**Walk-behind vacuum manipulator for tiles and marble**

**Who and why**
- Stone workshops and tile layers move slabs that take three people to carry.
- One operator should grip a slab by vacuum, lift it, stand it upright or lay it flat, turn it, and drive it to the next job.

**Load and handling**
- Rated load 150 kg.
- Smallest slab 800 × 400 mm, from 10 mm thick, picked up from the floor.
- Sets slabs down on supports up to 1.4 m high, and gets there from the floor in under 20 s.
- At a 900 mm bench, the slab's centre lies at least 900 mm ahead of the machine's base.
- The slab tilts through 90° under power. It also turns 90° each way in its own plane, and swings 90° to either side.

**Size and mass**
- Base at most 750 mm wide, for doorways, and 1.7 m long, for aisles.
- At most 700 kg, so that a 1,000 kg goods lift takes machine, slab and operator.

**Duty and surroundings**
- An 8-hour shift away from a socket, then a recharge within 12 hours from 230 V.
- At least 2.5 km/h empty.
- Hard workshop floors with slopes up to 3°, on which it must drive, hold and stand with the rated slab.
- Stone dust and splashed water. Slabs may come wet from the saw.
- The operator may push or pull on the handlebar with 300 N.

**Safety**
- Grip to EN 13155: at least twice the rated load at every tilt.
- The slab stays held, and a warning sounds, if power or the vacuum supply fails.
- Feet are kept from the wheels.

**Volume and cost**
- 40 machines a year.
- Cost to build: at most €16,000 each.
- Processes and suppliers are open.

---

**1. The slab's worst place**

With the boom level, the slab's centre lies 1,143 mm ahead of the front axle when flat and 1,445 mm when upright. Upright, it tips the machine with 150 × 1.445 = 217 kg·m. This case sizes the counterweight, and the upright slab also sizes the tilt.

**2. Counterweight, not legs**

Legs beside the slab would save ballast. But the brief sets no largest slab, and one that measures more than 750 mm both ways doesn't pass between legs that fit inside the base. So the machine is counterbalanced on a 1,015 mm wheelbase. Two 34 kg batteries sit behind the rear axle, where they work hardest. Seven 25 mm steel plates of about 17 kg each lie between the axles, and one person can lift each of them.

**3. A boom that keeps the head upright**

A vertical mast with a carriage would hold the full overhang, about 1.04 m, right up to 1.4 m. It also needs machined channels, rollers and a chain. A 1,300 mm boom needs one welded box and a few pins, and has drawn the slab in to 0.95 m at that height. The cost aim settles it.

- The pivot is 1,212 mm high. From −33° to +45° the pads go from 4 mm to 1,630 mm above the floor.
- A levelling rod 110 mm from the boom's axis makes a parallelogram. Its eyes lean 6°, so the lever is 85 mm at both ends of travel. About 1,800 N·m from the upright slab and the head gives 1,800 / 0.085 = 21 kN, or 78 MPa in the M20 × 1.5 thread.
- The boom is a box 66 mm wide with 5 mm walls. Bending peaks at the cylinder's lug: 2.1 kN × 0.54 m on 51 cm³ is 22 MPa. The rod's pull adds at most 21 kN / 17 cm² = 12 MPa.

**4. Power up, weight down**

Slab, head and boom need about 2,930 N·m with the boom level. The 50 mm cylinder works on a lever of 255 mm there, 202 mm at the bottom and 196 mm at the top. The worst need is at the bottom: 2,930 × cos 33° / 0.202 = 12.2 kN. At 68 bar the cylinder gives 13.3 kN. The boom sinks only by its own weight, through a valve, so the pump can't press it onto a slab.

**5. Two cups on one beam**

Each seal has a 331 mm bore. At −0.8 bar both cups pull 2 × 86,000 mm² × 0.08 = 13,800 N. Wet stone sets this size: bores of 241 mm would pull 7,300 N, enough for a dry slab but only 1.4 times a wet one. Four cups of 234 mm bore would pull the same as these two, but double the joints, stems and hoses. The two cups span 730 × 350 mm, so they fit the smallest slab. The grip sensor looks down between them and is fitted first, as they leave only 30 mm. Each hangs on a sprung stem with a ball joint, for slabs that lie out of level. Each has its own check valve and reserve bottle.

**6. Tilt by air**

The hydraulic pack could tilt too, but a leak at the head would stain marble. An 80 × 160 air cylinder pulls a 130 mm crank instead.

- Need, upright: 411 N·m for the slab, and at most 67 for the 25 kg of cradle and cups.
- Given at 9 bar: 4.24 kN × 0.130 m = 553 N·m.
- A spring-applied rod lock of 6 kN holds 780 N·m upright, and falls in when air is lost.

**7. Two axes turned by hand**

Side swivel and slab rotation have no motors, which serves the cost aim. Plungers lock them every 30°. Stops at ±90° let the hoses run without rotary unions. Steering, swivel and rotation share one set: two 32008 taper roller bearings and a lock nut. An upright slab swung on the swivel gives 1,472 N × 0.52 m over 74 mm, about 10 kN a bearing, against a static rating of some 70 kN.

**8. Drive at the loaded end**

The front wheels carry the slab, so they drive. One bought transaxle with a differential replaces two motors and their controls. On 3° with a slab, slope and 2% rolling drag take 551 N; the wheels give 2 × 48 / 0.125 = 768 N. The brakes hold 1,280 N. The rear pair is steered by the tiller, ±80°.

**9. Lines**

Hoses and cables for the head climb the mast's rear in clips, run inside the boom and under the arm, and hang in loops at the head. The control box has a gland for each cable and a gasketed cover.

**Making, at 40 a year**

- Chassis, mast, boom, link, yoke and cradle: laser-cut S355 plate, welded. No tooling; nearly all profiles stay flat. Pivot bores are reamed in line after welding.
- Rack, tiller and ballast: S235 plate and tube. Guards, hood and control box: cut and bent sheet.
- Spindles and pivot pins: turned 42CrMo4, the pins hardened and ground.
- Trunnion block, cup plates and sliders: machined aluminium, to keep the hand-turned head light.
- Console: printed PA12.
- Bought: transaxle, wheels, cylinders, rod lock, power pack, pumps, tanks, valves, batteries, bearings, switches.

**Assembly and service**

1. Weld, ream and paint; press in bushes and bearings.
2. Fit steering, transaxle, tanks, wheels and guards.
3. Stack the ballast; add pumps and hood.
4. Bolt on the mast; add power pack, control box, batteries and tiller.
5. Pin on boom, cylinder, link and levelling rod.
6. Add yoke, cradle, tilt cylinder and cup frame. Hold the beam bolts to 15 kN, for the sake of their crush tubes.
7. Route the lines, set pressures, test.

Each battery has its own plug and slides out rearward. The control panel comes out alone.

**Check against the brief**

- 150 kg: lift not shown yet, as 13.3 kN against 12.2 leaves 9% for friction and for masses that I estimated. Nor is tilt: at 70°, a slab 50 mm thick and gripped 50 mm off its centre needs up to 495 N·m of the 521 given there, before friction. Both must be tested at full load; whichever falls short needs a cylinder of larger bore. Tipping is estimated at 250 kg; to be tested.
- Smallest slab, and 10 mm tiles from the floor: met.
- Supports at 1.4 m: met, 1.6 m. Time: met on paper, 15 s for the whole travel at full pump flow.
- Reach at the bench: met, 990 mm. Tilt and both hand turns: met.
- Base: met, 662 mm wide over the axle ends and 1,541 mm long. Mass: met by estimate, 627 kg.
- Shift: 300 W × 8 h = 2.4 kWh from 3.0 kWh; to be tested, as that is a deep discharge for lead-acid.
- Recharge: 100 Ah / 13.5 A = 7.4 h plus losses, but lead-acid takes less current as it fills, so 12 h isn't certain. The time to full has to be measured, and may ask for a stronger charger.
- Speed: met, 3.2 km/h.
- 3° slope: driving and holding met with the boom below 20°. Standing is to be tested. The narrow base is the weak spot: with the slab high, swung aside and the steering on lock, I estimate only 4.3°. With a slab, the controls therefore raise the boom over 20°, or drive with it there, only while the tiller is within 20° of straight and the slope reads under 3°. They can't stop a hand from turning it further, so with the boom over 20° the need is missed until a steering lock does. How that lock holds the tiller within 20° of straight against a hard pull, and what frees it once the boom is down, has to be worked out. Side tipping on 3° with 300 N on the handlebar has to be worked out, and may ask for a wider front track.
- Handlebar, 300 N: met at the spindle's tail, 90 MPa. Even three times that, for the notch at its step, is under the 500 MPa yield of quenched and tempered 42CrMo4.
- EN 13155: met dry for a slab gripped at its centre, 4.2 times at the worst tilt, 63°, with friction 0.5. Off centre, one cup carries more and the factor drops. On wet stone it's still open; I reckon with friction 0.3 and its worst tilt, 73°. There each newton of slab needs √(1 + 1/0.3²) = 3.48 N of pull. With the slab 50 mm off centre along the beam, one cup carries 63% of it: 6,880 / (0.63 × 1,472 × 3.48) = 2.1, barely over the 2 asked. The 0.3 is a guess and must be measured on wet stone. Until then, wet slabs are wiped, or tilted only up to 100 kg.
- Power or supply failure: check valves, reserves and an alarm with its own battery are there; holding time to be tested. There is no catch under the slab: if the grip itself fails, it falls. Nobody may stand or reach under it, and a sign on the arm says so. A sign doesn't close this hazard: I have to ask the buyer whether tile layers will use the machine on building sites, and settle what second holding device EN 13155 wants there.
- Feet: met. All four wheels are guarded outside, ahead and behind, to 18 mm above the floor. If the chassis and fork ended at 70 mm, a shoe could reach the wheels' inner sides from under the machine. So the side plates and guard ears at the front wheels, and the fork's ties at the rear ones, also go down to 18 mm. The slots that let the front axle in are 58 mm wide, narrower than a shoe, and the wheels turn 65 mm behind them.
- Dust and splashes: to be tested.
- €16,000: not costed; every part and weld has to be priced before release. Laser-cut plate, hand-turned axes, one transaxle and the printed console serve it.

The model that follows still lacks the steering lock. I won't release it until the lock is in, wet friction is measured, side tipping is worked out, the second holding device is settled and the cost is known.

design.py (build123d, millimetres) builds the pieces and their assembly, and ends with product, the parts list, where each made piece names the folder of its shop programs. Its other words: bodies: what moves as one, the first standing still; joins: how the copies of a body hold; joints: a tree, each at 0 in the pose drawn; stops: copies that meet at the end of a range; loops: pins that close a linkage; rolls: how it runs on the floor; springs: their two ends; cables: drawn only; order: each copy with the way it comes from, and how far; show: about six seconds of the product at work; along: threaded on before the wire is fixed; carries: the load of its use; yearly: how many are made in a year; spec: the ratings, loads, sizes and flows of such a product; drives: what moves each axis; tools: tool points with their payload. Part 1 of 5:

FILE: design.py
"""Mobile vacuum manipulator for tiles and marble, 150 kg. The origin lies on the floor under the front axle; +x is the rear."""
import math
from functools import cache

from build123d import *


# ---- Stock and fasteners
PLATE, THICK_PLATE, THIN_PLATE, TRAY, SHEET = 10, 15, 5, 3, 2
WELD_GAP = 0.4  # on the diameter, where a boss is welded through a plate
M3, M4, M5, M6, M8, M10, M12, M16, M18, M20 = 3, 4, 5, 6, 8, 10, 12, 16, 18, 20
CLEAR = {M3: 3.2, M4: 4.5, M5: 5.5, M6: 6.6, M8: 9, M10: 11, M12: 13.5, M16: 17.5}
PORT, PORT_PITCH, SMALL_PORT, SMALL_PORT_PITCH = 13.16, 1.337, 9.73, 0.907  # G1/4 and G1/8, ISO 228
AIR_TUBE, VACUUM_TUBE, GROMMET_HOLE = 8, 10, 14

# ---- Wheels and guards
WHEEL_D, WHEEL_W, WHEEL_RIM, HUB_L, HUB_D, JOURNAL = 250, 60, 224, 70, 52, 25
AXLE_Z = WHEEL_D / 2
WHEELBASE, TRACK, REAR_TRACK = 1015, 560, 300
AXLE_END, WHEEL_WASHER = 16, 6  # M16 stub beyond the hub
GUARD_R, GUARD_OUT, GUARD_DEEP, GUARD_LOW = 130, 42, 96, 18
GUARD_HOLE, GUARD_HOLES_R, GUARD_EYE = 24, 58, 44
EAR_X, EAR_OUT, EAR_TOP, EAR_HOLES_Z = GUARD_R + TRAY, -34, 122, (83, 109)
EAR_HOLE_OUT = EAR_OUT - 10
BRAKE_D, BRAKE_L, BRAKE_Y = 150, 45, 187

# ---- Chassis
FRAME_W, SILL_Z, RAIL_Z = 360, 70, 210
FRAME_IN = FRAME_W / 2 - PLATE
DECK_X, DECK_END, DECK_W, DECK_T, DECK_Z = 730, 1280, 396, 25, 335
DECK_LOW, TAIL_Z = DECK_Z - DECK_T, 280
CROSS_X, WEIGHT_X, FLOOR_T = (200, 410), 785, 12
PAD_L, PAD_W, PAD_Z, PAD_HOLE_X, PAD_HOLE_Y = 136, 52, 160, 45, 140
BALLAST_X, BALLAST_L, BALLAST_W, BALLAST_T, BALLAST_N = 576, 296, 326, 25, 7
BALLAST_Z, BALLAST_BOLTS, LINE_WAY = SILL_Z + FLOOR_T, [(595, -138), (595, 138)], (138, 170)
PUMP_PLATE_Z = BALLAST_Z + BALLAST_N * BALLAST_T
PUMP_X, PUMP_FEET, MOUNT_H = (540, 660), (64, 210), 15
HOOD_X, HOOD_END, HOOD_KNEE, HOOD_BROW, HOOD_Z, HOOD_R = 420, 728, 317, 600, 512, 20
HOOD_LIP, HOOD_SKIRT, HOOD_SCREWS = 400, 182, [(450, 196), (700, 196)]
HOOD_SEAM, LID_SCREWS_UP, LID_SCREW_Y = 0.5, (120, 228), 168  # the lid's screws, up the slope from its knee
LID_SCREW_X, CLEAT_L = 680, 30  # a third pair on top

# ---- Air receiver and vacuum reservoir
TANK_D, TANK_L, TANK_T, TANK_X, TANK_Z = 210, 356, 3, (0, 300), 325
HEAD_H, HEAD_CROWN, HEAD_KNUCKLE, TANK_BOSS, TANK_BOSS_H = 48, 170, 26, 24, 8
BEAD_R, BEAD_H = 5, 2
DRAIN_Y, TANK_GAUGE, TANK_SAFETY = 80, (28, 48), (-35, 42)
SADDLE_W, SADDLE_T, SADDLE_Z, SADDLE_HOLE_X, SADDLE_HOLE_Z = 130, 8, 180, 45, 195
SHIM_T = 0.5  # picked to suit the welded frame

# ---- Battery rack
POST, POST_WALL, RACK_X, RACK_TOP, HOOP_TOP = 20, 2, 1050, 845, 1060
SHELF_L, RACK_IN = DECK_END - RACK_X - 12, DECK_W / 2 - POST
RACK_MID, SHELF_Z, SHELF_LIP, SHELF_HOLE_Z, PANEL_W = DECK_END - SHELF_L / 2, (DECK_Z, 590), 30, 19, 95
BATTERY_W, BATTERY_L, BATTERY_H, POLE_X, POLE_Y, POLE_D, POLE_H = 171, 330, 214, 62, 130, 18, 19  # BCI group 31
SOLE_L, SOLE_W, SOLE_T = 204, 334, 8  # a counterweight under each battery
BATTERY_TOP = TRAY + SOLE_T + BATTERY_H
STRAP_W, STRAP_TAB, PACKER_T, PACKER_GAP, PACKER_H, CLAMP_L, POLE_FUSE_L = 40, 40, 8, RACK_IN - 2 * TRAY - BATTERY_L / 2, 24, 22, 45
CHARGER_AT, CHARGER_SIZE, CHARGER_HOLES, EARTH_AT = ((RACK_X + DECK_END) / 2, 465), (205, 135, 55), (110, 150), (1085, 386)
SOCKET_SIZE, SOCKET_HOLES, SOCKET_POLES, PLUG_L, PLUG_NOSE = (64, 47, 21), 62, 22, 40, (24, 40, 14)
SOCKET_Y, SOCKET_RISE, SOCKET_PANEL_W, SOCKET_PANEL_H = POLE_Y - SOCKET_POLES / 2, 120, 120, 70  # ahead of each battery, inside the frame
NOSE_FIT = 0.04  # the grip of the contacts
HOOP_Z, HOOP_BOW, HOOP_FLAT = HOOP_TOP - POST - 5, 100, 200  # the rail is bowed back, 80 clear of the handlebar's sweep
BELLY_SIZE, BELLY_HOLES = (130, 44, 22), 150

# ---- Bearing set of steering, swivel and rotation, measured from the spindle's flange face
FLANGE_D, FLANGE_T, FLANGE_PCD, SPIGOT, SPIGOT_L, SPIGOT_PLAY = 124, 16, 100, 60, 12, 0.4
SEAT, CUP_D, BEARING_T, SEAL_LAND = 40, 68, 19, 50  # 32008, ISO 355
SEAT_FIT, CUP_FIT, DOWEL_FIT, PLUG_FIT = 0.02, 0.04, 0.03, 0.1  # interference
SLEEVE_D, SLEEVE_BORE, SLEEVE_Z, SHOULDER_Z = 90, 60, 18.5, 46.5
SHORT_SPREAD, LONG_SPREAD, NUT_END, SLEEVE_END = 30, 55, 13.5, 22.5
MOUTH_D, MOUTH_DEEP, COVER_FIT = 72, 26, 0.3  # the mouth takes the socket for a KM8 nut, 68 outside
TAIL_D, TAIL_L, TAIL_HOLE, BOLT_FIT = 30, 48, 28, 10.1
INDEX_R, INDEX_STEP, INDEX_PIN, INDEX_RIM, STOP_RIM, STOP_R, DOWEL, DOWEL_L = 76, 30, 10, 88, 101, 96, 12, 45
CAP_GROOVE, CAP_GROOVE_W, CAP_GROOVE_Z = MOUTH_D - 3.2, 2.8, -1.2  # for an O-ring 68 x 2, squeezed 20%
DISC_T, INDEX_HOLE, PLUNGER_WASHER = 8, INDEX_PIN + 1, 2

# ---- Steering fork and tiller
STEER_RANGE, FORK_Z, FORK_IN, REAR_AXLE_D = 80, 247, 62, 35
COLUMN, COLUMN_WALL, COLUMN_TOP, TILLER_HUB_D, TILLER_HUB_L = 40, 3, 1170, 66, 60
HUB_LAND, HUB_LAND_L = 55, 14  # the upper seal runs on it
CAM_D, CAM_T, CAM_OFFSET, CAM_GAP = 86, 20, 4, 5  # from lock to lock, the gap between cam and sensor goes from 1 to 9
STRAIGHT_Y, STRAIGHT_W, STRAIGHT_FOOT, STRAIGHT_HOLES = -66, 50, 40, 26  # the sensor's bracket
BAR_D, BAR_WALL, BAR_X, BAR_W, BAR_TOP, BAR_END, BAR_R = 28, 2, 90, 400, 1175, 900, 70
CONSOLE_X, CONSOLE_Z, CONSOLE_TILT, CONSOLE_L, CONSOLE_W, CONSOLE_H, CONSOLE_T = 70, 1245, 30, 120, 180, 70, 6
CONSOLE_WALL, CONSOLE_SCREWS, CONSOLE_EYE, PANEL_HOLE = 3, (100, 160), (-25, -25), 22.3  # IEC 60947-5-1
JOYSTICKS, KEY_SWITCH = [(20, -10), (20, 42)], (-26, 30)

# ---- Mast
PIVOT_X, PIVOT_Z, MAST_L, MAST_GAP = 840, 1212, 140, 80
MAST_FOOT, MAST_FOOT_T, MAST_BOLT_PITCH, MAST_BOLT_Y = 210, 20, 50, 80
MAST_Z, MAST_OUT = DECK_Z + MAST_FOOT_T, MAST_GAP / 2 + PLATE
FRONT_WEB_TOP, REAR_WEB_TOP, MAST_CLIPS_Z, RAM_EYE = 890, 1100, (620, 820, 1020), (800, 960)
MAST_HOLES = [(PIVOT_X + x, z) for x in (-43, 43) for z in (605, 765)]
MAST_BOLTS = [(PIVOT_X + k * MAST_BOLT_PITCH, y) for k in (-1.5, -0.5, 0.5, 1.5) for y in (-MAST_BOLT_Y, MAST_BOLT_Y)]
PACK_AT, PACK_HOLES, PACK_FOOT, PACK_D, PACK_AXIS, PACK_DROP = (PIVOT_X, 685), (146, 80), 7, 138, 76, 40
PACK_Y = MAST_OUT + PLATE

# ---- Control box, in its own frame: x to the rear, y up, z away from the mast
BOX_X, BOX_Z, BOX_L, BOX_H, BOX_D, BOX_RIM = 740, 570, 300, 250, 174, 22
BOX_HOLES = [(x - BOX_X, z - BOX_Z) for x, z in MAST_HOLES]
GASKET_W, GASKET_T, COVER_GAP, COVER_LIP, COVER_EDGE = 7.5, 5.5, 4, 20, 8.5  # the cover stops on the clinch nuts
COVER_SCREWS = [(x, y) for x in (COVER_EDGE, BOX_L - COVER_EDGE) for y in (30, BOX_H / 2, BOX_H - 30)]
GLANDS, ISOLATOR = [(31 + 34 * k, z) for z in (105, 145) for k in range(8)], (95, 120)
STUD_COLLAR, STUD_THREAD, PANEL_T, DEVICE_EAR, CLINCH_HOLE, STANDOFF_D = 10, 14, 4, 5, 8.7, 4.2
PANEL_STUDS, BOX_STUD_L, BOX_STUD_OUT = [(33, 33), (33, 217), (267, 217), (267, 124)], 20, 11  # clear of the board
PANEL_Z = SHEET + STUD_COLLAR + PANEL_T
BOARD_AT, BOARD_L, BOARD_W, BOARD_T, BOARD_HOLES, STANDOFF_L = (200, 71), 150, 90, 1.6, (142, 82), 16
BOARD_PLUGS = {"valves": (-48, -36), "head": (-9, -36), "angle": (20, -36), "steering": (36, -36), "supply": (56, -36),
               "box": (-53, 36), "pack": (-26, 36), "drive": (2, 36), "console": (26, 36), "safety": (48, 36)}  # keyed, 3.81 pitch
DEVICES = {"controller": ((215, 170), (90, 80, 48), 90), "contactor": ((78, 145), (44, 50, 62), 0), "fuse": ((122, 158), (36, 50, 34), 0),
           "safety": ((38, 125), (23, 70, 100), 0), "compressor": ((74, 74), (28, 28, 45), 0), "vacuum": ((106, 74), (28, 28, 45), 0),
           "slope": ((80, 208), (36, 26, 22), 90)}  # centre, size, turn of the ears

# ---- Boom, in its own frame: the pivot is the origin, the knuckle lies on -x
BOOM_L, BOOM_ANGLE, BOOM_LOW, BOOM_HIGH = 1300, 16, -33, 45
BOOM_W, ROOT_R, NOSE_R, BOOM_KINK = 66, 66, 35, -870
BOOM_IN = BOOM_W - 2 * THIN_PLATE
LUG, LUG_R, COLLAR_R, DOUBLER_L = (-760, -146), 36, 31, 200
BOOM_BOSS_D, BOOM_BOSS_L = 56, 75
REGULATOR_AT, REGULATOR_HOLES, GROMMET_PITCH, INCLINOMETER_AT, SENSOR_HOLES = (-672, -32), 64, 230, (-330, 0), 56
ROD_OFFSET, ROD_LEAN, ROD_D, ROD_THREAD, ROD_END_L, ROD_ENGAGED = 110, 6, 19, 46, 77, 30
RAM_CLOSED, RAM_STROKE = 585, 330

# ---- Pins, bushes and keepers
BIG_PIN, PIN, SMALL_PIN, STEM_TAIL, PIN_PLAY, PIN_TOP, PIN_TIP = 30, 25, 20, 15, 0.04, 10, 2
BUSHES = {BIG_PIN: (34, 26, 42), PIN: (28, 21.5, 35), SMALL_PIN: (23, 11.5, 30), STEM_TAIL: (17, 9, 23)}  # seat, length, flange; ISO 3547
KEEPER_L, KEEPER_W, KEEPER_HOLES, KEEPER_BITE, KEEPER_PLAY = 46, 20, 28, 4, 0.3

# ---- Front link, measured from the knuckle
LINK_GAP, LINK_FRONT, LINK_REAR, LINK_FOOT, LINK_R, LINK_TOP, LINK_BOSS_D, STRAP_T = 32, -150, -70, -206, 120, 139, 50, 6
LINK_W, FOOT_T = LINK_GAP + 2 * PLATE, 12
ARM_W, ARM_H, ARM_WALL, ARM_REAR, ARM_SHORT, SWIVEL_X, SWIVEL_Z = 60, 80, 5, -55, 30, -465, -170
ARM_Z, ARM_CLIPS_X = LINK_FOOT - FOOT_T - ARM_H / 2, (-170, -350)
VALVE_PLATE_T, VALVE_PLATE_TOP, VALVES_Z, VALVE_HOLES = 8, -105, -205, (30, 160)
SWITCHES, SWITCH_HOLES, BUTTONS_Z, BUTTON_HOLES = [(-116, -85), (-116, -153)], 36, -130, 108
VALVES_W, VALVES_H, VALVES_D, FILTERS_X, FILTER_Z, FILTER_INLET, ALARM_X = 120, 130, 55, (0, 58), 33, 50, 64
BOTTLE_D, BOTTLE_L, BOTTLE_X, BOTTLE_Y, BOTTLE_PITCH, BOTTLE_HOLES, GAUGE_X = 52, 200, -235, 30, 54, 236, -60
BUTTON_PITCH, BUTTON_SUNK, PENDANT_AT, PENDANT_SIZE, PENDANT_CONTROLS = 64, 6, (-110, -112), (62, 140, 46), (38, -32)
MAGNET_D, MAGNET_T = 43, 6
SIGN_X, SIGN_SIZE = -250, (180, 56, 1)

# ---- Head: yoke from the swivel's flange, cradle from the tilt axis, cup frame from the rotation's flange
SWIVEL_POSE, ROTATION_POSE, HAND_RANGE, TILT_RANGE = 30, 30, 90, 90
TILT, TRUNNION, CRANK, HUB_X = (-240, -55), (-191, 109), (-116, -60), 22
YOKE_IN, YOKE_WEB_X, YOKE_WEB_Z, HANDLE_AT, YOKE_CLIP = 62, -105, -65, (-90, 195), (-130, -20)
YOKE_OUT = YOKE_IN + PLATE
CRADLE_Z, CRADLE_IN = -88, YOKE_OUT + 2
CYLINDER_BORE, CYLINDER_E, CYLINDER_TG, CYLINDER_STROKE, CYLINDER_CAP, PISTON_T = 80, 95.5, 72, 160, 16, 22  # ISO 21287
BLOCK_T, BLOCK_W, LOCK_COVER_T, LOCK_COVER_EYE = 48, 120, 8, 38
LOCK_D, LOCK_PLAY, LOCK_WAY, LOCK_TUBE = 72, 0.1, 12, 4  # the rod lock lies inside the trunnion block
CYLINDER_L = 2 * CYLINDER_CAP + PISTON_T + CYLINDER_STROKE
BEAM, BEAM_WALL, BEAM_L, BEAM_Z, BEAM_BOLTS, BEAM_SADDLE_T = 50, 4, 490, -56, 56, 8
SADDLE_D, CHEEK_TOP, CHEEK_FOOT, SCALLOP_W, SCALLOP_DEEP = 140, 116, 84, 24, 17
CRUSH_D, CRUSH_HOLE, CRUSH_L = 16, 16.1, BEAM + 0.6  # the saddle is welded with both crush tubes bolted in
CUP_PITCH, CUP_PLATE_D, CUP_PLATE_T, CUP_BOSS_D, CUP_PORT_R = 380, 350, 12, 70, 62
SLIDER_W, SLIDER_L, SLIDER_FLOOR, SLIDER_SCREWS, SLIDER_NIP, CAP_T, BRACKET_T = 74, 70, 10, (62, 44), 1, 8, 6
SLIDER_PLAY, SLIDER_THREAD, WING_AT, WING_L = 0.6, 17, (-22, 19), 20
SEAL_T, SEAL_W, SEAL_D = 8.5, 9, CUP_PLATE_D - 1
PAD_T, PAD_D, PAD_BORE, PAD_GAP, DRAINS, DRAIN_W, DRAIN_L = 6, 326, 144, 10, 12, 4, 79

# ---- Sprung stem and ball joint of each cup, measured from the underside of the cup's plate
STEM_D, STEM_TRAVEL, STEM_WAY, STEM_TAPPED = SMALL_PIN, 20, 25, 17
BALL_BORE, BALL_D, BALL_W, RACE_D, RACE_W, BALL_Z, BALL_SWING = 17, 25, 14, 30, 10, 18.5, 3  # GE 17, ISO 12240-1
POCKET_D, POCKET_FLOOR, RETAINER_T, RETAINER_EYE, RETAINER_PCD, RETAINER_TAPPED = 25, 2.5, 5, 25, 54, 14
STOP_D, STOP_T, STOP_GAP, STOP_FLATS = 38, 5, 1, 32  # the retainer meets this collar of the stem when the cup has swung 3 degrees, or 3.6 toward a flat
STEM_STUD, CASTLE_H, CASTLE_SOLID, CASTLE_SLOT, NUT_PIN = 19, 12, 8, 2.8, 2.5  # slotted nut M10, DIN 935, locked by a spring pin
STEM_WASHER, SPRING_SEAT_T, SPRING_D, SPRING_WIRE, SPRING_COILS, SPRING_FREE = 4, 1.5, 21, 2.2, 8, 62  # 60 N at rest, 150 N pushed home
CUP_BOSS_H = BALL_Z + RACE_W / 2
STOP_Z = CUP_BOSS_H + RETAINER_T + STOP_GAP
CUP_DROP = STOP_Z + STOP_T + STEM_TRAVEL + 1.5 + SLIDER_FLOOR
SPRING_Z, STEM_TOP = CUP_DROP + 2, CUP_DROP + BEAM + CAP_T + 1
SPRING_L, NUT_PIN_Z = CUP_DROP + BEAM - SPRING_Z, STEM_TOP + STEM_WASHER + (CASTLE_SOLID + CASTLE_H) / 2

GRIP_SENSOR_X, GRIP_GAP = -52, 40  # a gripped slab lies 16 to 44 from the sensor, however it rocks and the stems slide
SLAB_L, SLAB_W, SLAB_T, SLAB_SKEW = 1240, 620, 10, -8
GRIP_REACH = CUP_DROP + PAD_T - GRIP_GAP

UP = (Align.CENTER, Align.CENTER, Align.MIN)
DOWN = (Align.CENTER, Align.CENTER, Align.MAX)


def polar(radius, angle, centre=(0, 0)):
    return centre[0] + radius * math.cos(math.radians(angle)), centre[1] + radius * math.sin(math.radians(angle))


def grid(centre, pitch):
    """The corners of a rectangle of holes; a pitch of 0 gives a pair."""
    return [(centre[0] + u, centre[1] + v) for u in sorted({-pitch[0] / 2, pitch[0] / 2}) for v in sorted({-pitch[1] / 2, pitch[1] / 2})]


ROD_EYE = polar(ROD_OFFSET, 90 - ROD_LEAN)
MAST_EYE = (PIVOT_X + ROD_EYE[0], PIVOT_Z + ROD_EYE[1])
FLANGE_HOLES = [polar(FLANGE_PCD / 2, 60 * k) for k in range(6)]
SADDLE_HOLES = [(y, x) for x, y in FLANGE_HOLES]
RETAINER_HOLES = [polar(RETAINER_PCD / 2, 90 + 120 * k) for k in range(3)]
STRAIGHT_SCREWS = grid((WHEELBASE, STRAIGHT_Y - STRAIGHT_FOOT + 12), (STRAIGHT_HOLES, 0))
GROMMETS = grid(REGULATOR_AT, (GROMMET_PITCH, 0))
BOTTLE_SCREWS = grid((BOTTLE_X, 0), (BOTTLE_HOLES, BOTTLE_PITCH))


def about(u, v, radius):
    return u, v, radius, "centre"


def outline(*nodes):
    """A face, counter-clockwise through corners (u, v), rounded corners (u, v, radius) and arcs about(u, v, radius)."""
    sides = []
    for a, b in zip(nodes, nodes[1:] + nodes[:1]):
        (p, ra), (q, rb) = ((Vector(n[0], n[1]), n[2] if len(n) == 4 else 0) for n in (a, b))
        out = (q - p).normalized().rotate(Axis.Z, math.degrees(math.asin((ra - rb) / (q - p).length)) - 90)
        sides.append((p + out * ra, q + out * rb))
    edges = []
    for (start, end), (after, _) in zip(sides, sides[1:] + sides[:1]):
        edges.append(Edge.make_line(start, end))
        if (after - end).length > 1e-6:
            edges.append(Edge.make_tangent_arc(end, end - start, after))
    face = Face(Wire(edges))
    for u, v, radius in (n for n in nodes if len(n) == 3):
        face = face.fillet_2d(radius, [face.vertices().sort_by_distance((u, v, 0))[0]])
    return face


def strip(path, thickness, radius):
    """The section of a bent strip whose metal lies left of the path; radius is the inner one."""
    spots = [Vector(*p) for p in path]
    ways = [(b - a).normalized() for a, b in zip(spots, spots[1:])]
    near, far = [], []
    for spot, before, after in zip(spots, ways[:1] + ways, ways + ways[-1:]):
        other = spot + (before + after).rotate(Axis.Z, 90) * (thickness / (1 + before.dot(after)))
        turn = before.cross(after).Z
        radii = [(), ()] if abs(turn) < 1e-9 else [(radius + thickness,), (radius,)][::1 if turn > 0 else -1]
        near.append((spot.X, spot.Y, *radii[0]))
        far.append((other.X, other.Y, *radii[1]))
    return outline(*near, *far[::-1])


def holes(diameter, spots):
    """Round holes in the open sketch."""
    with Locations(*spots):
        Circle(diameter / 2, mode=Mode.SUBTRACT)


def pin_hole(centre, diameter, keeper):
    """A pin's hole in the open sketch, and the two tapped holes of a keeper that lies at that angle."""
    holes(diameter, [centre])
    middle = polar(diameter / 2 - KEEPER_BITE + KEEPER_W / 2, keeper, centre)
    holes(M6, [polar(KEEPER_HOLES / 2, keeper + turn, middle) for turn in (-90, 90)])


def square_tube(width, height, wall):
    """The section of a hollow bar, in the open sketch."""
    RectangleRounded(width, height, 1.5 * wall)
    RectangleRounded(width - 2 * wall, height - 2 * wall, 0.5 * wall, mode=Mode.SUBTRACT)


def turned(*profile):
    """A solid of revolution about z from (radius, z) corners."""
    with BuildPart() as piece:
        with BuildSketch(Plane.XZ):
            Polygon(*profile, align=None)
        revolve(axis=Axis.Z)
    return piece.part


def flat_bar(length, width, thickness):
    with BuildPart() as bar:
        with BuildSketch():
            Rectangle(length, width)
        extrude(amount=thickness)
    return bar.part


# ---------------------------------------------------------------- Chassis

def make_side_plate():
    with BuildPart() as plate:
        with BuildSketch(Plane.XZ):
            # beside the wheel it goes down as far as the guard, to keep feet out
            add(outline((-EAR_X, GUARD_LOW), (EAR_X, GUARD_LOW), (EAR_X, SILL_Z), (DECK_X + 30, SILL_Z, 20), (DECK_X + 115, TAIL_Z, 40), (DECK_END, TAIL_Z, 10), (DECK_END, DECK_LOW), (DECK_X - 10, DECK_LOW),
                        (DECK_X - 110, RAIL_Z, 40), (-75, RAIL_Z, 30), (-EAR_X, EAR_TOP + 20, 20)))
            with Locations((0, SILL_Z)):  # the axle tube comes in from below
                SlotCenterToCenter(2 * (AXLE_Z - SILL_Z), 58, rotation=90, mode=Mode.SUBTRACT)
            holes(CLEAR[M8], [spot for x in TANK_X for spot in grid((x, SADDLE_HOLE_Z), (2 * SADDLE_HOLE_X, 0))])
            holes(M6, HOOD_SCREWS)
        extrude(amount=PLATE / 2, both=True)
    return plate.part


def make_cross_plate():
    with BuildPart() as plate:
        with BuildSketch(Plane.YZ):
            with Locations((0, (SILL_Z + RAIL_Z) / 2)):
                Rectangle(2 * FRAME_IN, RAIL_Z - SILL_Z)
            holes(44, grid((0, LINE_WAY[1]), (2 * LINE_WAY[0], 0)))  # ways for cables and hoses
        extrude(amount=PLATE)
    return plate.part


def make_bulkhead():
    return flat_bar(DECK_LOW - SILL_Z, 2 * FRAME_IN, BALLAST_T)


def make_deck_weight():  # a counterweight that also ties the side plates
    with BuildPart() as weight:
        with BuildSketch():
            with Locations(((WEIGHT_X + DECK_END) / 2, 0)):
                Rectangle(DECK_END - WEIGHT_X, 2 * FRAME_IN)
            holes(SLEEVE_D + 20, [(WHEELBASE, 0)])
            holes(BALLAST_T, [(x, y) for x, y in MAST_BOLTS if x > WEIGHT_X])
            with Locations((WHEELBASE, STRAIGHT_SCREWS[0][1])):  # room for the tap and the tips of the deck's screws
                SlotCenterToCenter(STRAIGHT_HOLES, 20, mode=Mode.SUBTRACT)
        extrude(amount=BALLAST_T)
    return weight.part


def make_floor():
    with BuildPart() as floor:
        with BuildSketch():
            with Locations(((CROSS_X[1] + PLATE + DECK_X) / 2, 0)):
                Rectangle(DECK_X - CROSS_X[1] - PLATE, 2 * FRAME_IN)
            holes(M12, BALLAST_BOLTS)
        extrude(amount=FLOOR_T)
    return floor.part


def make_deck():
    with BuildPart() as deck:
        with BuildSketch():
            add(outline((DECK_X, -DECK_W / 2, 15), (DECK_END, -DECK_W / 2, 3), (DECK_END, DECK_W / 2, 3), (DECK_X, DECK_W / 2, 15)))
            holes(SLEEVE_D + WELD_GAP, [(WHEELBASE, 0)])
            holes(M16, MAST_BOLTS)
            holes(M8, STRAIGHT_SCREWS)
        extrude(amount=DECK_T)
    return deck.part


def make_axle_pad():
    with BuildPart() as pad:
        with BuildSketch():
            add(outline((-PAD_L / 2, FRAME_IN - PAD_W, 12), (PAD_L / 2, FRAME_IN - PAD_W, 12), (PAD_L / 2, FRAME_IN), (-PAD_L / 2, FRAME_IN)))
            holes(CLEAR[M12], grid((0, PAD_HOLE_Y), (2 * PAD_HOLE_X, 0)))
        extrude(amount=THICK_PLATE)
    return pad.part


def make_guard_ear():
    with BuildPart() as ear:
        with BuildSketch(Plane.YZ):
            add(outline((FRAME_W / 2, GUARD_LOW), (TRACK / 2 + EAR_OUT, GUARD_LOW, 4), (TRACK / 2 + EAR_OUT, EAR_TOP, 4), (FRAME_W / 2, EAR_TOP)))
            holes(M6, [(TRACK / 2 + EAR_HOLE_OUT, z) for z in EAR_HOLES_Z])
        extrude(amount=PLATE / 2, both=True)
    return ear.part


def make_wheel_guard():
    """About the wheel's centre, with +y outward."""
    half, inner = EAR_X + TRAY, GUARD_OUT - GUARD_DEEP
    with BuildPart() as guard:
        with BuildSketch():
            add(strip([(half, inner), (half, GUARD_OUT), (-half, GUARD_OUT), (-half, inner)], TRAY, TRAY))
        extrude(amount=GUARD_LOW - AXLE_Z)
        with BuildSketch(Plane.XZ.offset(-GUARD_OUT)):
            Circle(GUARD_R)
            Rectangle(2 * GUARD_R, GUARD_R, align=(Align.CENTER, Align.MAX), mode=Mode.SUBTRACT)
        extrude(amount=TRAY)
        with BuildSketch(Plane.XZ.offset(-GUARD_OUT)):
            Circle(GUARD_EYE / 2)
            with PolarLocations(GUARD_HOLES_R, 6, 30):
                Circle(GUARD_HOLE / 2)
        extrude(amount=TRAY, mode=Mode.SUBTRACT)
        with BuildSketch(Plane.YZ):
            with Locations(*[(EAR_HOLE_OUT, z - AXLE_Z) for z in EAR_HOLES_Z]):
                Circle(CLEAR[M6] / 2)
        extrude(amount=half, both=True, mode=Mode.SUBTRACT)
    return guard.part


def ballast_outline():
    """The front corners are cut away for the cables and hoses that come down from the pumps."""
    front, rear, half, step, nose = BALLAST_X - BALLAST_L / 2, BALLAST_X + BALLAST_L / 2, BALLAST_W / 2, 490, 105
    return outline((front, -nose, 10), (step, -nose, 15), (step, -half, 10), (rear, -half, 15), (rear, half, 15), (step, half, 10), (step, nose, 15), (front, nose, 10))


def make_ballast_plate():
    with BuildPart() as plate:
        with BuildSketch():
            add(ballast_outline())
            for x, y in BALLAST_BOLTS:  # open slots for the bolts
                with Locations((x, math.copysign(BALLAST_W / 2, y))):
                    SlotCenterToCenter(BALLAST_W - 2 * abs(y) + 6, 25, rotation=90, mode=Mode.SUBTRACT)
        extrude(amount=BALLAST_T)
    return plate.part


def make_pump_plate():
    with BuildPart() as plate:
        with BuildSketch():
            add(ballast_outline())
            holes(CLEAR[M12], BALLAST_BOLTS)
            holes(M6, [spot for x in PUMP_X for spot in grid((x, 0), PUMP_FEET)])
        extrude(amount=PLATE)
    return plate.part


HOOD_SLOPE = math.degrees(math.atan2(HOOD_Z - HOOD_KNEE, HOOD_BROW - HOOD_X))
LID_SPOTS = [(polar(up, HOOD_SLOPE, (HOOD_X, HOOD_KNEE)), HOOD_SLOPE) for up in LID_SCREWS_UP] + [((LID_SCREW_X, HOOD_Z), 0)]
LID_SEATS = [Pos(x, side * LID_SCREW_Y, z) * Rot(0, -slope, 90 - 90 * side) for side in (-1, 1) for (x, z), slope in LID_SPOTS]


def make_hood():
    """A lid between the two sides, screwed to their cleats."""
    with BuildPart() as hood:
        with BuildSketch(Plane.XZ):
            add(strip([(HOOD_END, HOOD_LIP), (HOOD_END, HOOD_Z), (HOOD_BROW, HOOD_Z), (HOOD_X, HOOD_KNEE), (HOOD_X, RAIL_Z + 2)], SHEET, HOOD_R))
        extrude(amount=FRAME_W / 2 - HOOD_SEAM, both=True)
        with Locations(*LID_SEATS):
            Hole(CLEAR[M6] / 2, SHEET)
    return hood.part


def make_hood_cleat():
    with BuildPart() as cleat:
        with BuildSketch():
            reach = FRAME_W / 2 - LID_SCREW_Y
            add(outline((-CLEAT_L / 2, -reach, 4), (CLEAT_L / 2, -reach, 4), (CLEAT_L / 2, reach), (-CLEAT_L / 2, reach)))
            holes(M6, [(0, 0)])
        extrude(amount=-THIN_PLATE)
    return cleat.part


def make_hood_side():
    r = HOOD_R + SHEET
    with BuildPart() as side:
        with BuildSketch(Plane.XZ):
            add(outline((HOOD_X, HOOD_SKIRT, 6), (HOOD_END, HOOD_SKIRT, 6), (HOOD_END, HOOD_Z, r), (HOOD_BROW, HOOD_Z, r), (HOOD_X, HOOD_KNEE, r)))
            holes(CLEAR[M6], HOOD_SCREWS)
            with Locations((PUMP_X[1] - 20, 400)), GridLocations(0, 16, 1, 5):  # cooling slots for the pumps
                SlotOverall(100, 6, mode=Mode.SUBTRACT)
        extrude(amount=SHEET / 2, both=True)
    return side.part


def rack_tube(length):
    with BuildPart() as tube:
        with BuildSketch():
            square_tube(POST, POST, POST_WALL)
        extrude(amount=length)
    return tube.part


def make_front_post():
    return rack_tube(RACK_TOP - DECK_Z)


def make_rear_post():
    return rack_tube(HOOP_TOP - DECK_Z)


def make_hoop_rail():
    """From the rear faces of the posts; it carries the belly switch."""
    with BuildPart() as rail:
        with BuildSketch():
            add(strip([(0, -DECK_W / 2), (26, -DECK_W / 2), (HOOP_BOW, -HOOP_FLAT / 2 - 24), (HOOP_BOW, HOOP_FLAT / 2 + 24), (26, DECK_W / 2), (0, DECK_W / 2)], POST, POST))
        extrude(amount=POST)
        with Locations(Plane.YZ.offset(HOOP_BOW)), Locations(*grid((0, POST / 2), (BELLY_HOLES, 0))):
            Hole(M6 / 2, POST)
    return rail.part


def make_shelf():
    with BuildPart() as shelf:
        with BuildSketch(Plane.YZ):
            add(strip([(-RACK_IN, SHELF_LIP), (-RACK_IN, 0), (RACK_IN, 0), (RACK_IN, SHELF_LIP)], TRAY, TRAY))
        extrude(amount=SHELF_L / 2, both=True)
        with BuildSketch(Plane.XZ), Locations((0, SHELF_HOLE_Z)):  # the strap is pressed down on the battery, then tightened
            SlotCenterToCenter(4, CLEAR[M6], rotation=90)
        extrude(amount=DECK_W / 2, both=True, mode=Mode.SUBTRACT)
    return shelf.part


def make_shelf_weight():
    return flat_bar(SOLE_L, SOLE_W, SOLE_T)


def make_rack_panel():
    return flat_bar(PANEL_W, RACK_TOP - SHELF_Z[1], TRAY)


def make_socket_panel():
    with BuildPart() as panel:
        with BuildSketch(Plane.YZ):
            with Locations((RACK_IN + POST / 2 - SOCKET_PANEL_W / 2, 0)):
                RectangleRounded(SOCKET_PANEL_W, SOCKET_PANEL_H, 4)
            holes(M6, grid((SOCKET_Y, 0), (SOCKET_HOLES, 0)))
        extrude(amount=-BRACKET_T)
    return panel.part


def make_charger_plate():  # thick, as part of the counterweight
    with BuildPart() as plate:
        with BuildSketch(Plane.XZ):
            with Locations(CHARGER_AT):
                RectangleRounded(DECK_END - RACK_X, 180, 8)
            holes(M6, grid(CHARGER_AT, CHARGER_HOLES) + [EARTH_AT])
        extrude(amount=-BALLAST_T)
    return plate.part


def make_battery_strap():
    half, top, tab = RACK_IN - TRAY, BATTERY_TOP + TRAY, BATTERY_W / 2 + PACKER_GAP + TRAY
    with BuildPart() as strap:
        with BuildSketch(Plane.YZ):
            add(strip([(half, 8), (half, top), (-half, top), (-half, 8)], TRAY, TRAY))
        extrude(amount=STRAP_W / 2, both=True)
        with BuildSketch(Plane.XZ):  # two tabs hold the battery fore and aft
            add(strip([(tab, top - STRAP_TAB), (tab, top), (-tab, top), (-tab, top - STRAP_TAB)], TRAY, TRAY))
        extrude(amount=STRAP_W / 2, both=True)
        with Locations((0, 0, SHELF_HOLE_Z)):  # clinch nuts
            Cylinder(CLINCH_HOLE / 2, DECK_W, rotation=(90, 0, 0), mode=Mode.SUBTRACT)
    return strap.part


def make_battery_packer():
    return flat_bar(STRAP_W - 4, PACKER_H, PACKER_T)


# ---------------------------------------------------------------- Bearing sets

def nut_z(spread):
    return SHOULDER_Z + spread + BEARING_T


def sleeve(spread):
    r, cup, bore, mouth, end = SLEEVE_D / 2, (CUP_D - CUP_FIT) / 2, SLEEVE_BORE / 2, MOUTH_D / 2, nut_z(spread) + SLEEVE_END
    return turned((cup + 1, SLEEVE_Z), (r - 1, SLEEVE_Z), (r, SLEEVE_Z + 1), (r, end - 1), (r - 1, end), (mouth + 1, end), (mouth, end - 1), (mouth, end - MOUTH_DEEP + 2), (cup, end - MOUTH_DEEP),
                  (cup, SHOULDER_Z + spread), (bore, SHOULDER_Z + spread), (bore, SHOULDER_Z), (cup, SHOULDER_Z), (cup, SLEEVE_Z + 1))


def make_long_sleeve():
    return sleeve(LONG_SPREAD)


def make_short_sleeve():
    return sleeve(SHORT_SPREAD)


def spindle(spread, tail=False):
    pilot, flange, land, seat, shoulder, end = (SPIGOT - SPIGOT_PLAY) / 2, FLANGE_D / 2, SEAL_LAND / 2, SEAT / 2, SHOULDER_Z - BEARING_T, nut_z(spread) + NUT_END
    stub, tight = TAIL_D / 2 - 0.02, (SEAT + SEAT_FIT) / 2
    tip = [(stub, end), (stub, end + TAIL_L - 1), (stub - 1, end + TAIL_L), (0, end + TAIL_L)] if tail else [(0, end)]
    with BuildPart() as shaft:
        add(turned((0, -SPIGOT_L), (pilot - 1, -SPIGOT_L), (pilot, 1 - SPIGOT_L), (pilot, 0), (flange - 0.5, 0), (flange, 0.5), (flange, FLANGE_T - 0.5), (flange - 0.5, FLANGE_T),
                   (land, FLANGE_T), (land, shoulder - 1), (land - 0.5, shoulder), (tight, shoulder), (tight, nut_z(spread) - 4), (seat, nut_z(spread) - 3), (seat, end - 1), (seat - 1, end), *tip))
        with Locations(*FLANGE_HOLES):
            Cylinder(M10 / 2, FLANGE_T, align=UP, mode=Mode.SUBTRACT)
        if tail:
            with Locations((0, 0, end + TAIL_HOLE)):
                Cylinder(BOLT_FIT / 2, TAIL_D, rotation=(90, 0, 0), mode=Mode.SUBTRACT)
    return shaft.part


def make_steering_spindle():
    return spindle(LONG_SPREAD, tail=True)


def make_swivel_spindle():
    return spindle(LONG_SPREAD)


def make_rotation_spindle():
    return spindle(SHORT_SPREAD)


def make_sleeve_cap():
    """Its rim stands proud of the sleeve, to prise it off by."""
    plug, r, root, low = (MOUTH_D - 0.1) / 2, SLEEVE_D / 2 + 1.5, CAP_GROOVE / 2, CAP_GROOVE_Z - CAP_GROOVE_W
    with BuildPart() as cap:
        with BuildSketch(Plane.XZ):
            add(outline((0, -6), (plug - 0.5, -6), (plug, -5.5), (plug, low), (root, low), (root, CAP_GROOVE_Z), (plug, CAP_GROOVE_Z), (plug, 0), (r, 0), (r, 16, 12), (0, 16)))
        revolve(axis=Axis.Z)
    return cap.part


def stop_outline(swing):
    """A disc in the open sketch, with a raised sector whose ends the stop dowel meets."""
    edge = 180 - swing
    tip = (DOWEL / 2 / math.sin(math.radians(edge)), 0)
    Polygon(tip, polar(150, -edge, tip), (150, -150), (150, 150), polar(150, edge, tip), align=None)
    Circle(STOP_RIM, mode=Mode.INTERSECT)
    Circle(INDEX_RIM)


INDEX_HOLES = [polar(INDEX_R, angle) for angle in range(-HAND_RANGE, HAND_RANGE + 1, INDEX_STEP)]


def make_stop_plate():  # welded from the flange's side and dressed flush
    with BuildPart() as plate:
        with BuildSketch():
            stop_outline(STEER_RANGE)
            holes(SLEEVE_D + WELD_GAP, [(0, 0)])
        extrude(amount=PLATE)
    return plate.part


def make_swivel_index_plate():  # welded from the flange's side and dressed flush
    with BuildPart() as plate:
        with BuildSketch():
            stop_outline(HAND_RANGE)
            holes(SLEEVE_D + WELD_GAP, [(0, 0)])
            holes(INDEX_HOLE, INDEX_HOLES)
        extrude(amount=PLATE)
    return plate.part


def make_rotation_index_plate():
    with BuildPart() as plate:
        with BuildSketch():
            stop_outline(HAND_RANGE)
            holes(SPIGOT, [(0, 0)])
            holes(CLEAR[M10], SADDLE_HOLES)
            holes(INDEX_HOLE, INDEX_HOLES)
        extrude(amount=DISC_T)
    return plate.part


# ---------------------------------------------------------------- Steering fork and tiller, about the steering axis

def make_fork_top():
    with BuildPart() as top:
        with BuildSketch():
            RectangleRounded(2 * (STOP_R + 16), 2 * (FORK_IN + PLATE + 8), 12)
            holes(SPIGOT, [(0, 0)])
            holes(CLEAR[M10], FLANGE_HOLES)
            holes(DOWEL - DOWEL_FIT, [(-STOP_R, 0)])
        extrude(amount=THICK_PLATE)
    return top.part


def make_fork_leg():
    x, top = EAR_X - PLATE, FORK_Z - THICK_PLATE
    with BuildPart() as leg:
        with BuildSketch(Plane.XZ):
            add(outline((-x, SILL_Z), (x, SILL_Z), (x, EAR_TOP + 10, 20), (80, top), (-80, top), (-x, EAR_TOP + 10, 20)))
            holes(REAR_AXLE_D + WELD_GAP, [(0, AXLE_Z)])
        extrude(amount=PLATE / 2, both=True)
    return leg.part


def make_fork_tie():
    with BuildPart() as tie:
        with BuildSketch(Plane.YZ):
            with Locations((0, (GUARD_LOW + EAR_TOP) / 2)):  # it keeps feet from the wheels' inner sides
                RectangleRounded(REAR_TRACK + 2 * EAR_OUT, EAR_TOP - GUARD_LOW, 4)
            holes(M6, [(side * (REAR_TRACK / 2 + EAR_HOLE_OUT), z) for side in (-1, 1) for z in EAR_HOLES_Z])
        extrude(amount=PLATE / 2, both=True)
    return tie.part


def make_rear_axle():
    inner, journal, r = (REAR_TRACK - HUB_L) / 2, JOURNAL / 2 - 0.02, REAR_AXLE_D / 2
    outer, end = inner + HUB_L - 4, inner + HUB_L + AXLE_END
    half = [(r, inner - 1), (r - 1, inner), (journal, inner), (journal, outer - 0.5), (journal - 0.5, outer), (6.5, outer), (6.5, outer + 4), (M16 / 2, outer + 4), (M16 / 2, end - 1.5), (6.5, end), (0, end)]
    return turned(*[(radius, -z) for radius, z in half[::-1]], *half)


TILLER_Z = FORK_Z + nut_z(LONG_SPREAD) + NUT_END
CAM_Z = TILLER_Z + TILLER_HUB_L


def make_tiller_hub():
    r, bore, land = TILLER_HUB_D / 2, TAIL_D / 2, HUB_LAND / 2
    with BuildPart() as hub:
        add(turned((bore + 0.5, 0), (land - 0.5, 0), (land, 1.5), (land, HUB_LAND_L), (r - 1, HUB_LAND_L), (r, HUB_LAND_L + 1), (r, TILLER_HUB_L - 1), (r - 1, TILLER_HUB_L), (bore, TILLER_HUB_L), (bore, 0.5)))
        with Locations((0, 0, TAIL_HOLE)):
            Cylinder(BOLT_FIT / 2, TILLER_HUB_D, rotation=(90, 0, 0), mode=Mode.SUBTRACT)
    return hub.part


def make_steering_cam():
    """An eccentric between hub and column; a mandrel through its hole centres it on the hub for welding."""
    with BuildPart() as cam:
        with BuildSketch():
            with Locations((-CAM_OFFSET, 0)):
                Circle(CAM_D / 2)
            holes(TAIL_D, [(0, 0)])
        extrude(amount=CAM_T)
    return cam.part


def make_steering_switch_bracket():
    """It stands on the deck, beside the steering axis."""
    height = CAM_Z + CAM_T / 2 - DECK_Z
    with BuildPart() as bracket:
        with BuildSketch(Plane.YZ):
            add(strip([(STRAIGHT_Y - STRAIGHT_FOOT, 0), (STRAIGHT_Y, 0), (STRAIGHT_Y, height + 22)], THIN_PLATE, THIN_PLATE))
        extrude(amount=STRAIGHT_W / 2, both=True)
        with Locations(*[(x - WHEELBASE, y) for x, y in STRAIGHT_SCREWS]):
            Cylinder(CLEAR[M8] / 2, THIN_PLATE, align=UP, mode=Mode.SUBTRACT)
        with Locations((0, STRAIGHT_Y, height)):
            Cylinder(M18 / 2, 2 * THIN_PLATE, rotation=(90, 0, 0), mode=Mode.SUBTRACT)
    return bracket.part


def make_tiller_column():
    with BuildPart() as column:
        with BuildSketch():
            square_tube(COLUMN, COLUMN, COLUMN_WALL)
        extrude(amount=COLUMN_TOP - CAM_Z - CAM_T)
    return column.part


def make_tiller_neck():
    seat = (CONSOLE_X, CONSOLE_Z)
    with BuildPart() as neck:
        with BuildSketch(Plane.XZ):
            add(outline((COLUMN / 2, BAR_TOP - 115), (COLUMN, BAR_TOP - 115, 10), (BAR_X, BAR_TOP - 35, 20), (BAR_X, BAR_TOP + 25, 20),
                        polar(35, -CONSOLE_TILT, seat), polar(-40, -CONSOLE_TILT, seat), (COLUMN / 2 + 6, COLUMN_TOP - 8, 3), (COLUMN / 2, COLUMN_TOP - 8)))
            holes(BAR_D + WELD_GAP, [(BAR_X, BAR_TOP)])
        extrude(amount=PLATE / 2, both=True)
    return neck.part


def make_handlebar():
    half = BAR_W / 2
    with BuildPart() as bar:
        with BuildLine() as path:
            FilletPolyline((0, -half, BAR_END), (0, -half, BAR_TOP), (0, half, BAR_TOP), (0, half, BAR_END), radius=BAR_R)
        with BuildSketch(Plane((0, -half, BAR_END))):
            Circle(BAR_D / 2)
            Circle(BAR_D / 2 - BAR_WALL, mode=Mode.SUBTRACT)
        sweep(path=path.line)
    return bar.part


def make_console_plate():
    with BuildPart() as plate:
        with BuildSketch():
            RectangleRounded(CONSOLE_L, CONSOLE_W, 14)
            holes(CLEAR[M4], grid((0, 0), CONSOLE_SCREWS))
            holes(M20, [CONSOLE_EYE])
        extrude(amount=CONSOLE_T)
    return plate.part


def make_console():
    wall = CONSOLE_WALL
    with BuildPart() as console:
        with BuildSketch():
            RectangleRounded(CONSOLE_L, CONSOLE_W, 14)
        extrude(amount=CONSOLE_H)
        fillet(console.edges().group_by(Axis.Z)[-1], 5)
        with BuildSketch():
            RectangleRounded(CONSOLE_L - 2 * wall, CONSOLE_W - 2 * wall, 14 - wall)
            holes(14, grid((0, 0), CONSOLE_SCREWS))
        extrude(amount=CONSOLE_H - wall, mode=Mode.SUBTRACT)
        with Locations(*grid((0, 0), CONSOLE_SCREWS)):  # for heat-set inserts
            Cylinder((M4 + 1) / 2, 10, align=UP, mode=Mode.SUBTRACT)
        with Locations(Plane.XY.offset(CONSOLE_H)), Locations(*JOYSTICKS, KEY_SWITCH):
            Hole(PANEL_HOLE / 2, 2 * wall)
        with Locations(Plane.XZ.offset(CONSOLE_W / 2)), Locations((0, CONSOLE_H / 2)):
            Hole(PANEL_HOLE / 2, 2 * wall)
    return console.part


# ---------------------------------------------------------------- Mast and control box

def make_mast_foot():
    with BuildPart() as foot:
        with BuildSketch():
            with Locations((PIVOT_X, 0)):
                RectangleRounded(MAST_FOOT, MAST_FOOT, 20)
            holes(CLEAR[M16], MAST_BOLTS)
            holes(30, [(PIVOT_X, 0)])  # vent
        extrude(amount=MAST_FOOT_T)
    return foot.part


def make_mast_cheek():
    front, rear = PIVOT_X - MAST_L / 2, PIVOT_X + MAST_L / 2
    with BuildPart() as cheek:
        with BuildSketch(Plane.XZ):
            add(outline((front, MAST_Z), (rear, MAST_Z), (rear, PIVOT_Z + 20, 80), about(*MAST_EYE, 32), (front, PIVOT_Z + 20, 80)))
            pin_hole((PIVOT_X, PIVOT_Z), BIG_PIN, 270)
            pin_hole(RAM_EYE, PIN, 0)
            pin_hole(MAST_EYE, SMALL_PIN, 270)
            holes(M8, MAST_HOLES)
        extrude(amount=PLATE / 2, both=True)
    return cheek.part


def make_mast_front_web():
    return flat_bar(FRONT_WEB_TOP - MAST_Z, MAST_GAP, PLATE)


CLIP_X, CLIP_REACH, CLIP_Z = 14, 23, 17  # a P-clip's screw, and its loop's centre beside it and over the seat


def make_mast_rear_web():
    with BuildPart() as web:
        with BuildSketch(Plane.YZ):
            with Locations((0, (MAST_Z + REAR_WEB_TOP) / 2)):
                Rectangle(MAST_GAP, REAR_WEB_TOP - MAST_Z)
            holes(M5, [(CLIP_X, z) for z in MAST_CLIPS_Z])
        extrude(amount=-PLATE)
    return web.part


def make_mast_boss():
    r, bore, length = 17, SMALL_PIN / 2, (MAST_GAP - LINK_GAP) / 2
    return turned((bore, 0), (r, 0), (r, length - 1), (r - 1, length), (bore, length))


def make_pack_bracket():
    with BuildPart() as bracket:
        with BuildSketch(Plane.XZ):
            with Locations(PACK_AT):
                RectangleRounded(180, 200, 12)
            holes(CLEAR[M8], MAST_HOLES)
            holes(M8, grid(PACK_AT, PACK_HOLES))
        extrude(amount=-PLATE)
    return bracket.part


def make_control_box():
    """Back, top and bottom; the two ends and the frame are welded on all round."""
    with BuildPart() as box:
        with BuildSketch(Plane.YZ):
            add(strip([(0, BOX_D), (0, 0), (BOX_H, 0), (BOX_H, BOX_D)], SHEET, SHEET))
        extrude(amount=BOX_L)
        with Locations(*BOX_HOLES):
            Cylinder(CLEAR[M8] / 2, SHEET, align=UP, mode=Mode.SUBTRACT)
        with Locations(*[(x, 0, z) for x, z in GLANDS]):
            Cylinder(20.5 / 2, 2 * SHEET, rotation=(90, 0, 0), mode=Mode.SUBTRACT)
        with Locations((ISOLATOR[0], BOX_H, ISOLATOR[1])):
            Cylinder(PANEL_HOLE / 2, 2 * SHEET, rotation=(90, 0, 0), mode=Mode.SUBTRACT)
    return box.part


def make_box_end():
    with BuildPart() as end:
        with BuildSketch(Plane.YZ):
            add(outline((0, 0, 2 * SHEET), (BOX_H, 0, 2 * SHEET), (BOX_H, BOX_D), (0, BOX_D)))
        extrude(amount=SHEET)
    return end.part


def make_box_frame():
    with BuildPart() as frame:
        with BuildSketch():
            with Locations((BOX_L / 2, BOX_H / 2)):
                Rectangle(BOX_L + 2 * SHEET, BOX_H)
                RectangleRounded(BOX_L - 2 * BOX_RIM, BOX_H - 2 * BOX_RIM, 3, mode=Mode.SUBTRACT)
            holes(CLINCH_HOLE, COVER_SCREWS)
        extrude(amount=SHEET)
    return frame.part

def make_box_gasket():  # closed-cell foam, squeezed by about a quarter
    with BuildPart() as gasket:
        with BuildSketch(), Locations((BOX_L / 2, BOX_H / 2)):
            RectangleRounded(BOX_L - 2 * (BOX_RIM - GASKET_W), BOX_H - 2 * (BOX_RIM - GASKET_W), 3 + GASKET_W)
            RectangleRounded(BOX_L - 2 * BOX_RIM, BOX_H - 2 * BOX_RIM, 3, mode=Mode.SUBTRACT)
        extrude(amount=GASKET_T)
    return gasket.part


def make_box_cover():
    """z = 0 is its inner face; its lips shed water clear of the gasket."""
    low, high = -SHEET - 1.5, BOX_H + SHEET + 1.5
    with BuildPart() as cover:
        with BuildSketch(Plane.YZ.offset(-SHEET)):
            add(strip([(high, SHEET - COVER_LIP), (high, SHEET), (low, SHEET), (low, SHEET - COVER_LIP)], SHEET, SHEET))
        extrude(amount=BOX_L + 2 * SHEET)
        with Locations(*COVER_SCREWS):
            Cylinder(CLEAR[M6] / 2, SHEET, align=UP, mode=Mode.SUBTRACT)
    return cover.part


def ear_holes(device):
    centre, (length, width, _), turn = DEVICES[device]
    return grid(centre, (length + 14, 0) if turn else (0, width + 14))


def make_mounting_plate():
    with BuildPart() as plate:
        with BuildSketch():
            with Locations((BOX_L / 2, BOX_H / 2)):
                RectangleRounded(BOX_L - 2 * BOX_RIM - 3, BOX_H - 2 * BOX_RIM - 3, 4)
            holes(CLEAR[M6], PANEL_STUDS)
            holes(M4, [spot for device in DEVICES for spot in ear_holes(device)])
            holes(STANDOFF_D, grid(BOARD_AT, BOARD_HOLES))  # clinch standoffs
        extrude(amount=PANEL_T)
    return plate.part


def make_logic_board():
    with BuildPart() as board:
        with BuildSketch():
            Rectangle(BOARD_L, BOARD_W)
            holes(CLEAR[M3], grid((0, 0), BOARD_HOLES))
        extrude(amount=BOARD_T)
    return board.part


# ---------------------------------------------------------------- Boom, pins

def boom_side(far):
    with BuildPart() as side:
        with BuildSketch(Plane.XZ):
            add(outline(about(0, 0, ROOT_R), about(-BOOM_L, 0, NOSE_R), (BOOM_KINK, -ROOT_R), (LUG[0] - 52, -ROOT_R, 30), about(*LUG, LUG_R), (LUG[0] + 80, -ROOT_R, 30)))
            holes(BOOM_BOSS_D + WELD_GAP, [(0, 0)])
            holes(PIN, [(-BOOM_L, 0), LUG])
            if far:
                holes(M5, grid(INCLINOMETER_AT, (SENSOR_HOLES, 0)))
                holes(GROMMET_HOLE, [INCLINOMETER_AT])
            else:
                holes(M5, grid(REGULATOR_AT, (REGULATOR_HOLES, 0)))
                holes(GROMMET_HOLE, GROMMETS)
        extrude(amount=THIN_PLATE / 2, both=True)
    return side.part


def make_boom_near_side():
    return boom_side(far=False)


def make_boom_far_side():
    return boom_side(far=True)


BOOM_TAPER = math.degrees(math.asin((ROOT_R - NOSE_R) / BOOM_L))
BOOM_TOP_L, BOOM_OPEN = BOOM_L - 80, 100  # the lines come and go where the bottom flange stops short


def make_boom_top():
    with BuildPart() as flange:
        with BuildSketch():
            Rectangle(BOOM_TOP_L, BOOM_IN)
            with Locations((BOOM_TOP_L / 2, 0)):  # room for the rod end at full lift
                SlotOverall(2 * BOOM_OPEN + 20, 26, mode=Mode.SUBTRACT)
        extrude(amount=THIN_PLATE)
    return flange.part


def make_boom_bottom():
    rise = (ROOT_R - NOSE_R) * BOOM_OPEN / (BOOM_L + BOOM_KINK)
    with BuildPart() as flange:
        with BuildSketch(Plane.XZ):
            add(strip([(BOOM_OPEN - BOOM_L, -NOSE_R - rise), (BOOM_KINK, -ROOT_R), (-BOOM_OPEN, -ROOT_R)], THIN_PLATE, PLATE))
        extrude(amount=BOOM_IN / 2, both=True)
    return flange.part


def bush_boss(diameter, length, pin):
    r, seat, end = diameter / 2, BUSHES[pin][0] / 2, length / 2
    return turned((seat + 1, -end), (r - 0.5, -end), (r, 0.5 - end), (r, end - 0.5), (r - 0.5, end), (seat + 1, end), (seat, end - 1), (seat, 1 - end))


def make_boom_boss():
    return bush_boss(BOOM_BOSS_D, BOOM_BOSS_L, BIG_PIN)


def make_link_boss():
    return bush_boss(LINK_BOSS_D, LINK_W, PIN)


def make_pin_collar():
    with BuildPart() as collar:
        with BuildSketch(Plane.XZ):
            Circle(COLLAR_R)
            pin_hole((0, 0), PIN, 0)
        extrude(amount=PLATE / 2, both=True)
    return collar.part


def make_nose_doubler():  # carries the twist of a slab swung aside back to the closed section
    with BuildPart() as doubler:
        with BuildSketch(Plane.XZ):
            add(outline(about(0, 0, COLLAR_R), about(DOUBLER_L, 0, 24)))
            pin_hole((0, 0), PIN, 0)
        extrude(amount=PLATE / 2, both=True)
    return doubler.part


def make_levelling_rod():
    """M20 x 1.5 is rolled on both ends."""
    end = BOOM_L / 2 - ROD_END_L + ROD_ENGAGED
    half = [(ROD_D / 2, end - ROD_THREAD), (M20 / 2, end - ROD_THREAD), (M20 / 2, end), (0, end)]
    return turned(*[(radius, -z) for radius, z in half[::-1]], *half)


def pivot_pin(diameter, span):
    """z = 0 is the face that the keeper lies on; its slot is toward +x (DIN 15058)."""
    r, tip = (diameter - PIN_PLAY) / 2, -span - PIN_TIP
    with BuildPart() as pin:
        add(turned((0, tip), (r - 1, tip), (r, tip + 1.5), (r, PIN_TOP - 1), (r - 1, PIN_TOP), (0, PIN_TOP)))
        with Locations((diameter / 2 - KEEPER_BITE, 0, -KEEPER_PLAY)):
            Box(diameter, diameter, THIN_PLATE + 2 * KEEPER_PLAY, align=(Align.MIN, Align.CENTER, Align.MIN), mode=Mode.SUBTRACT)
    return pin.part
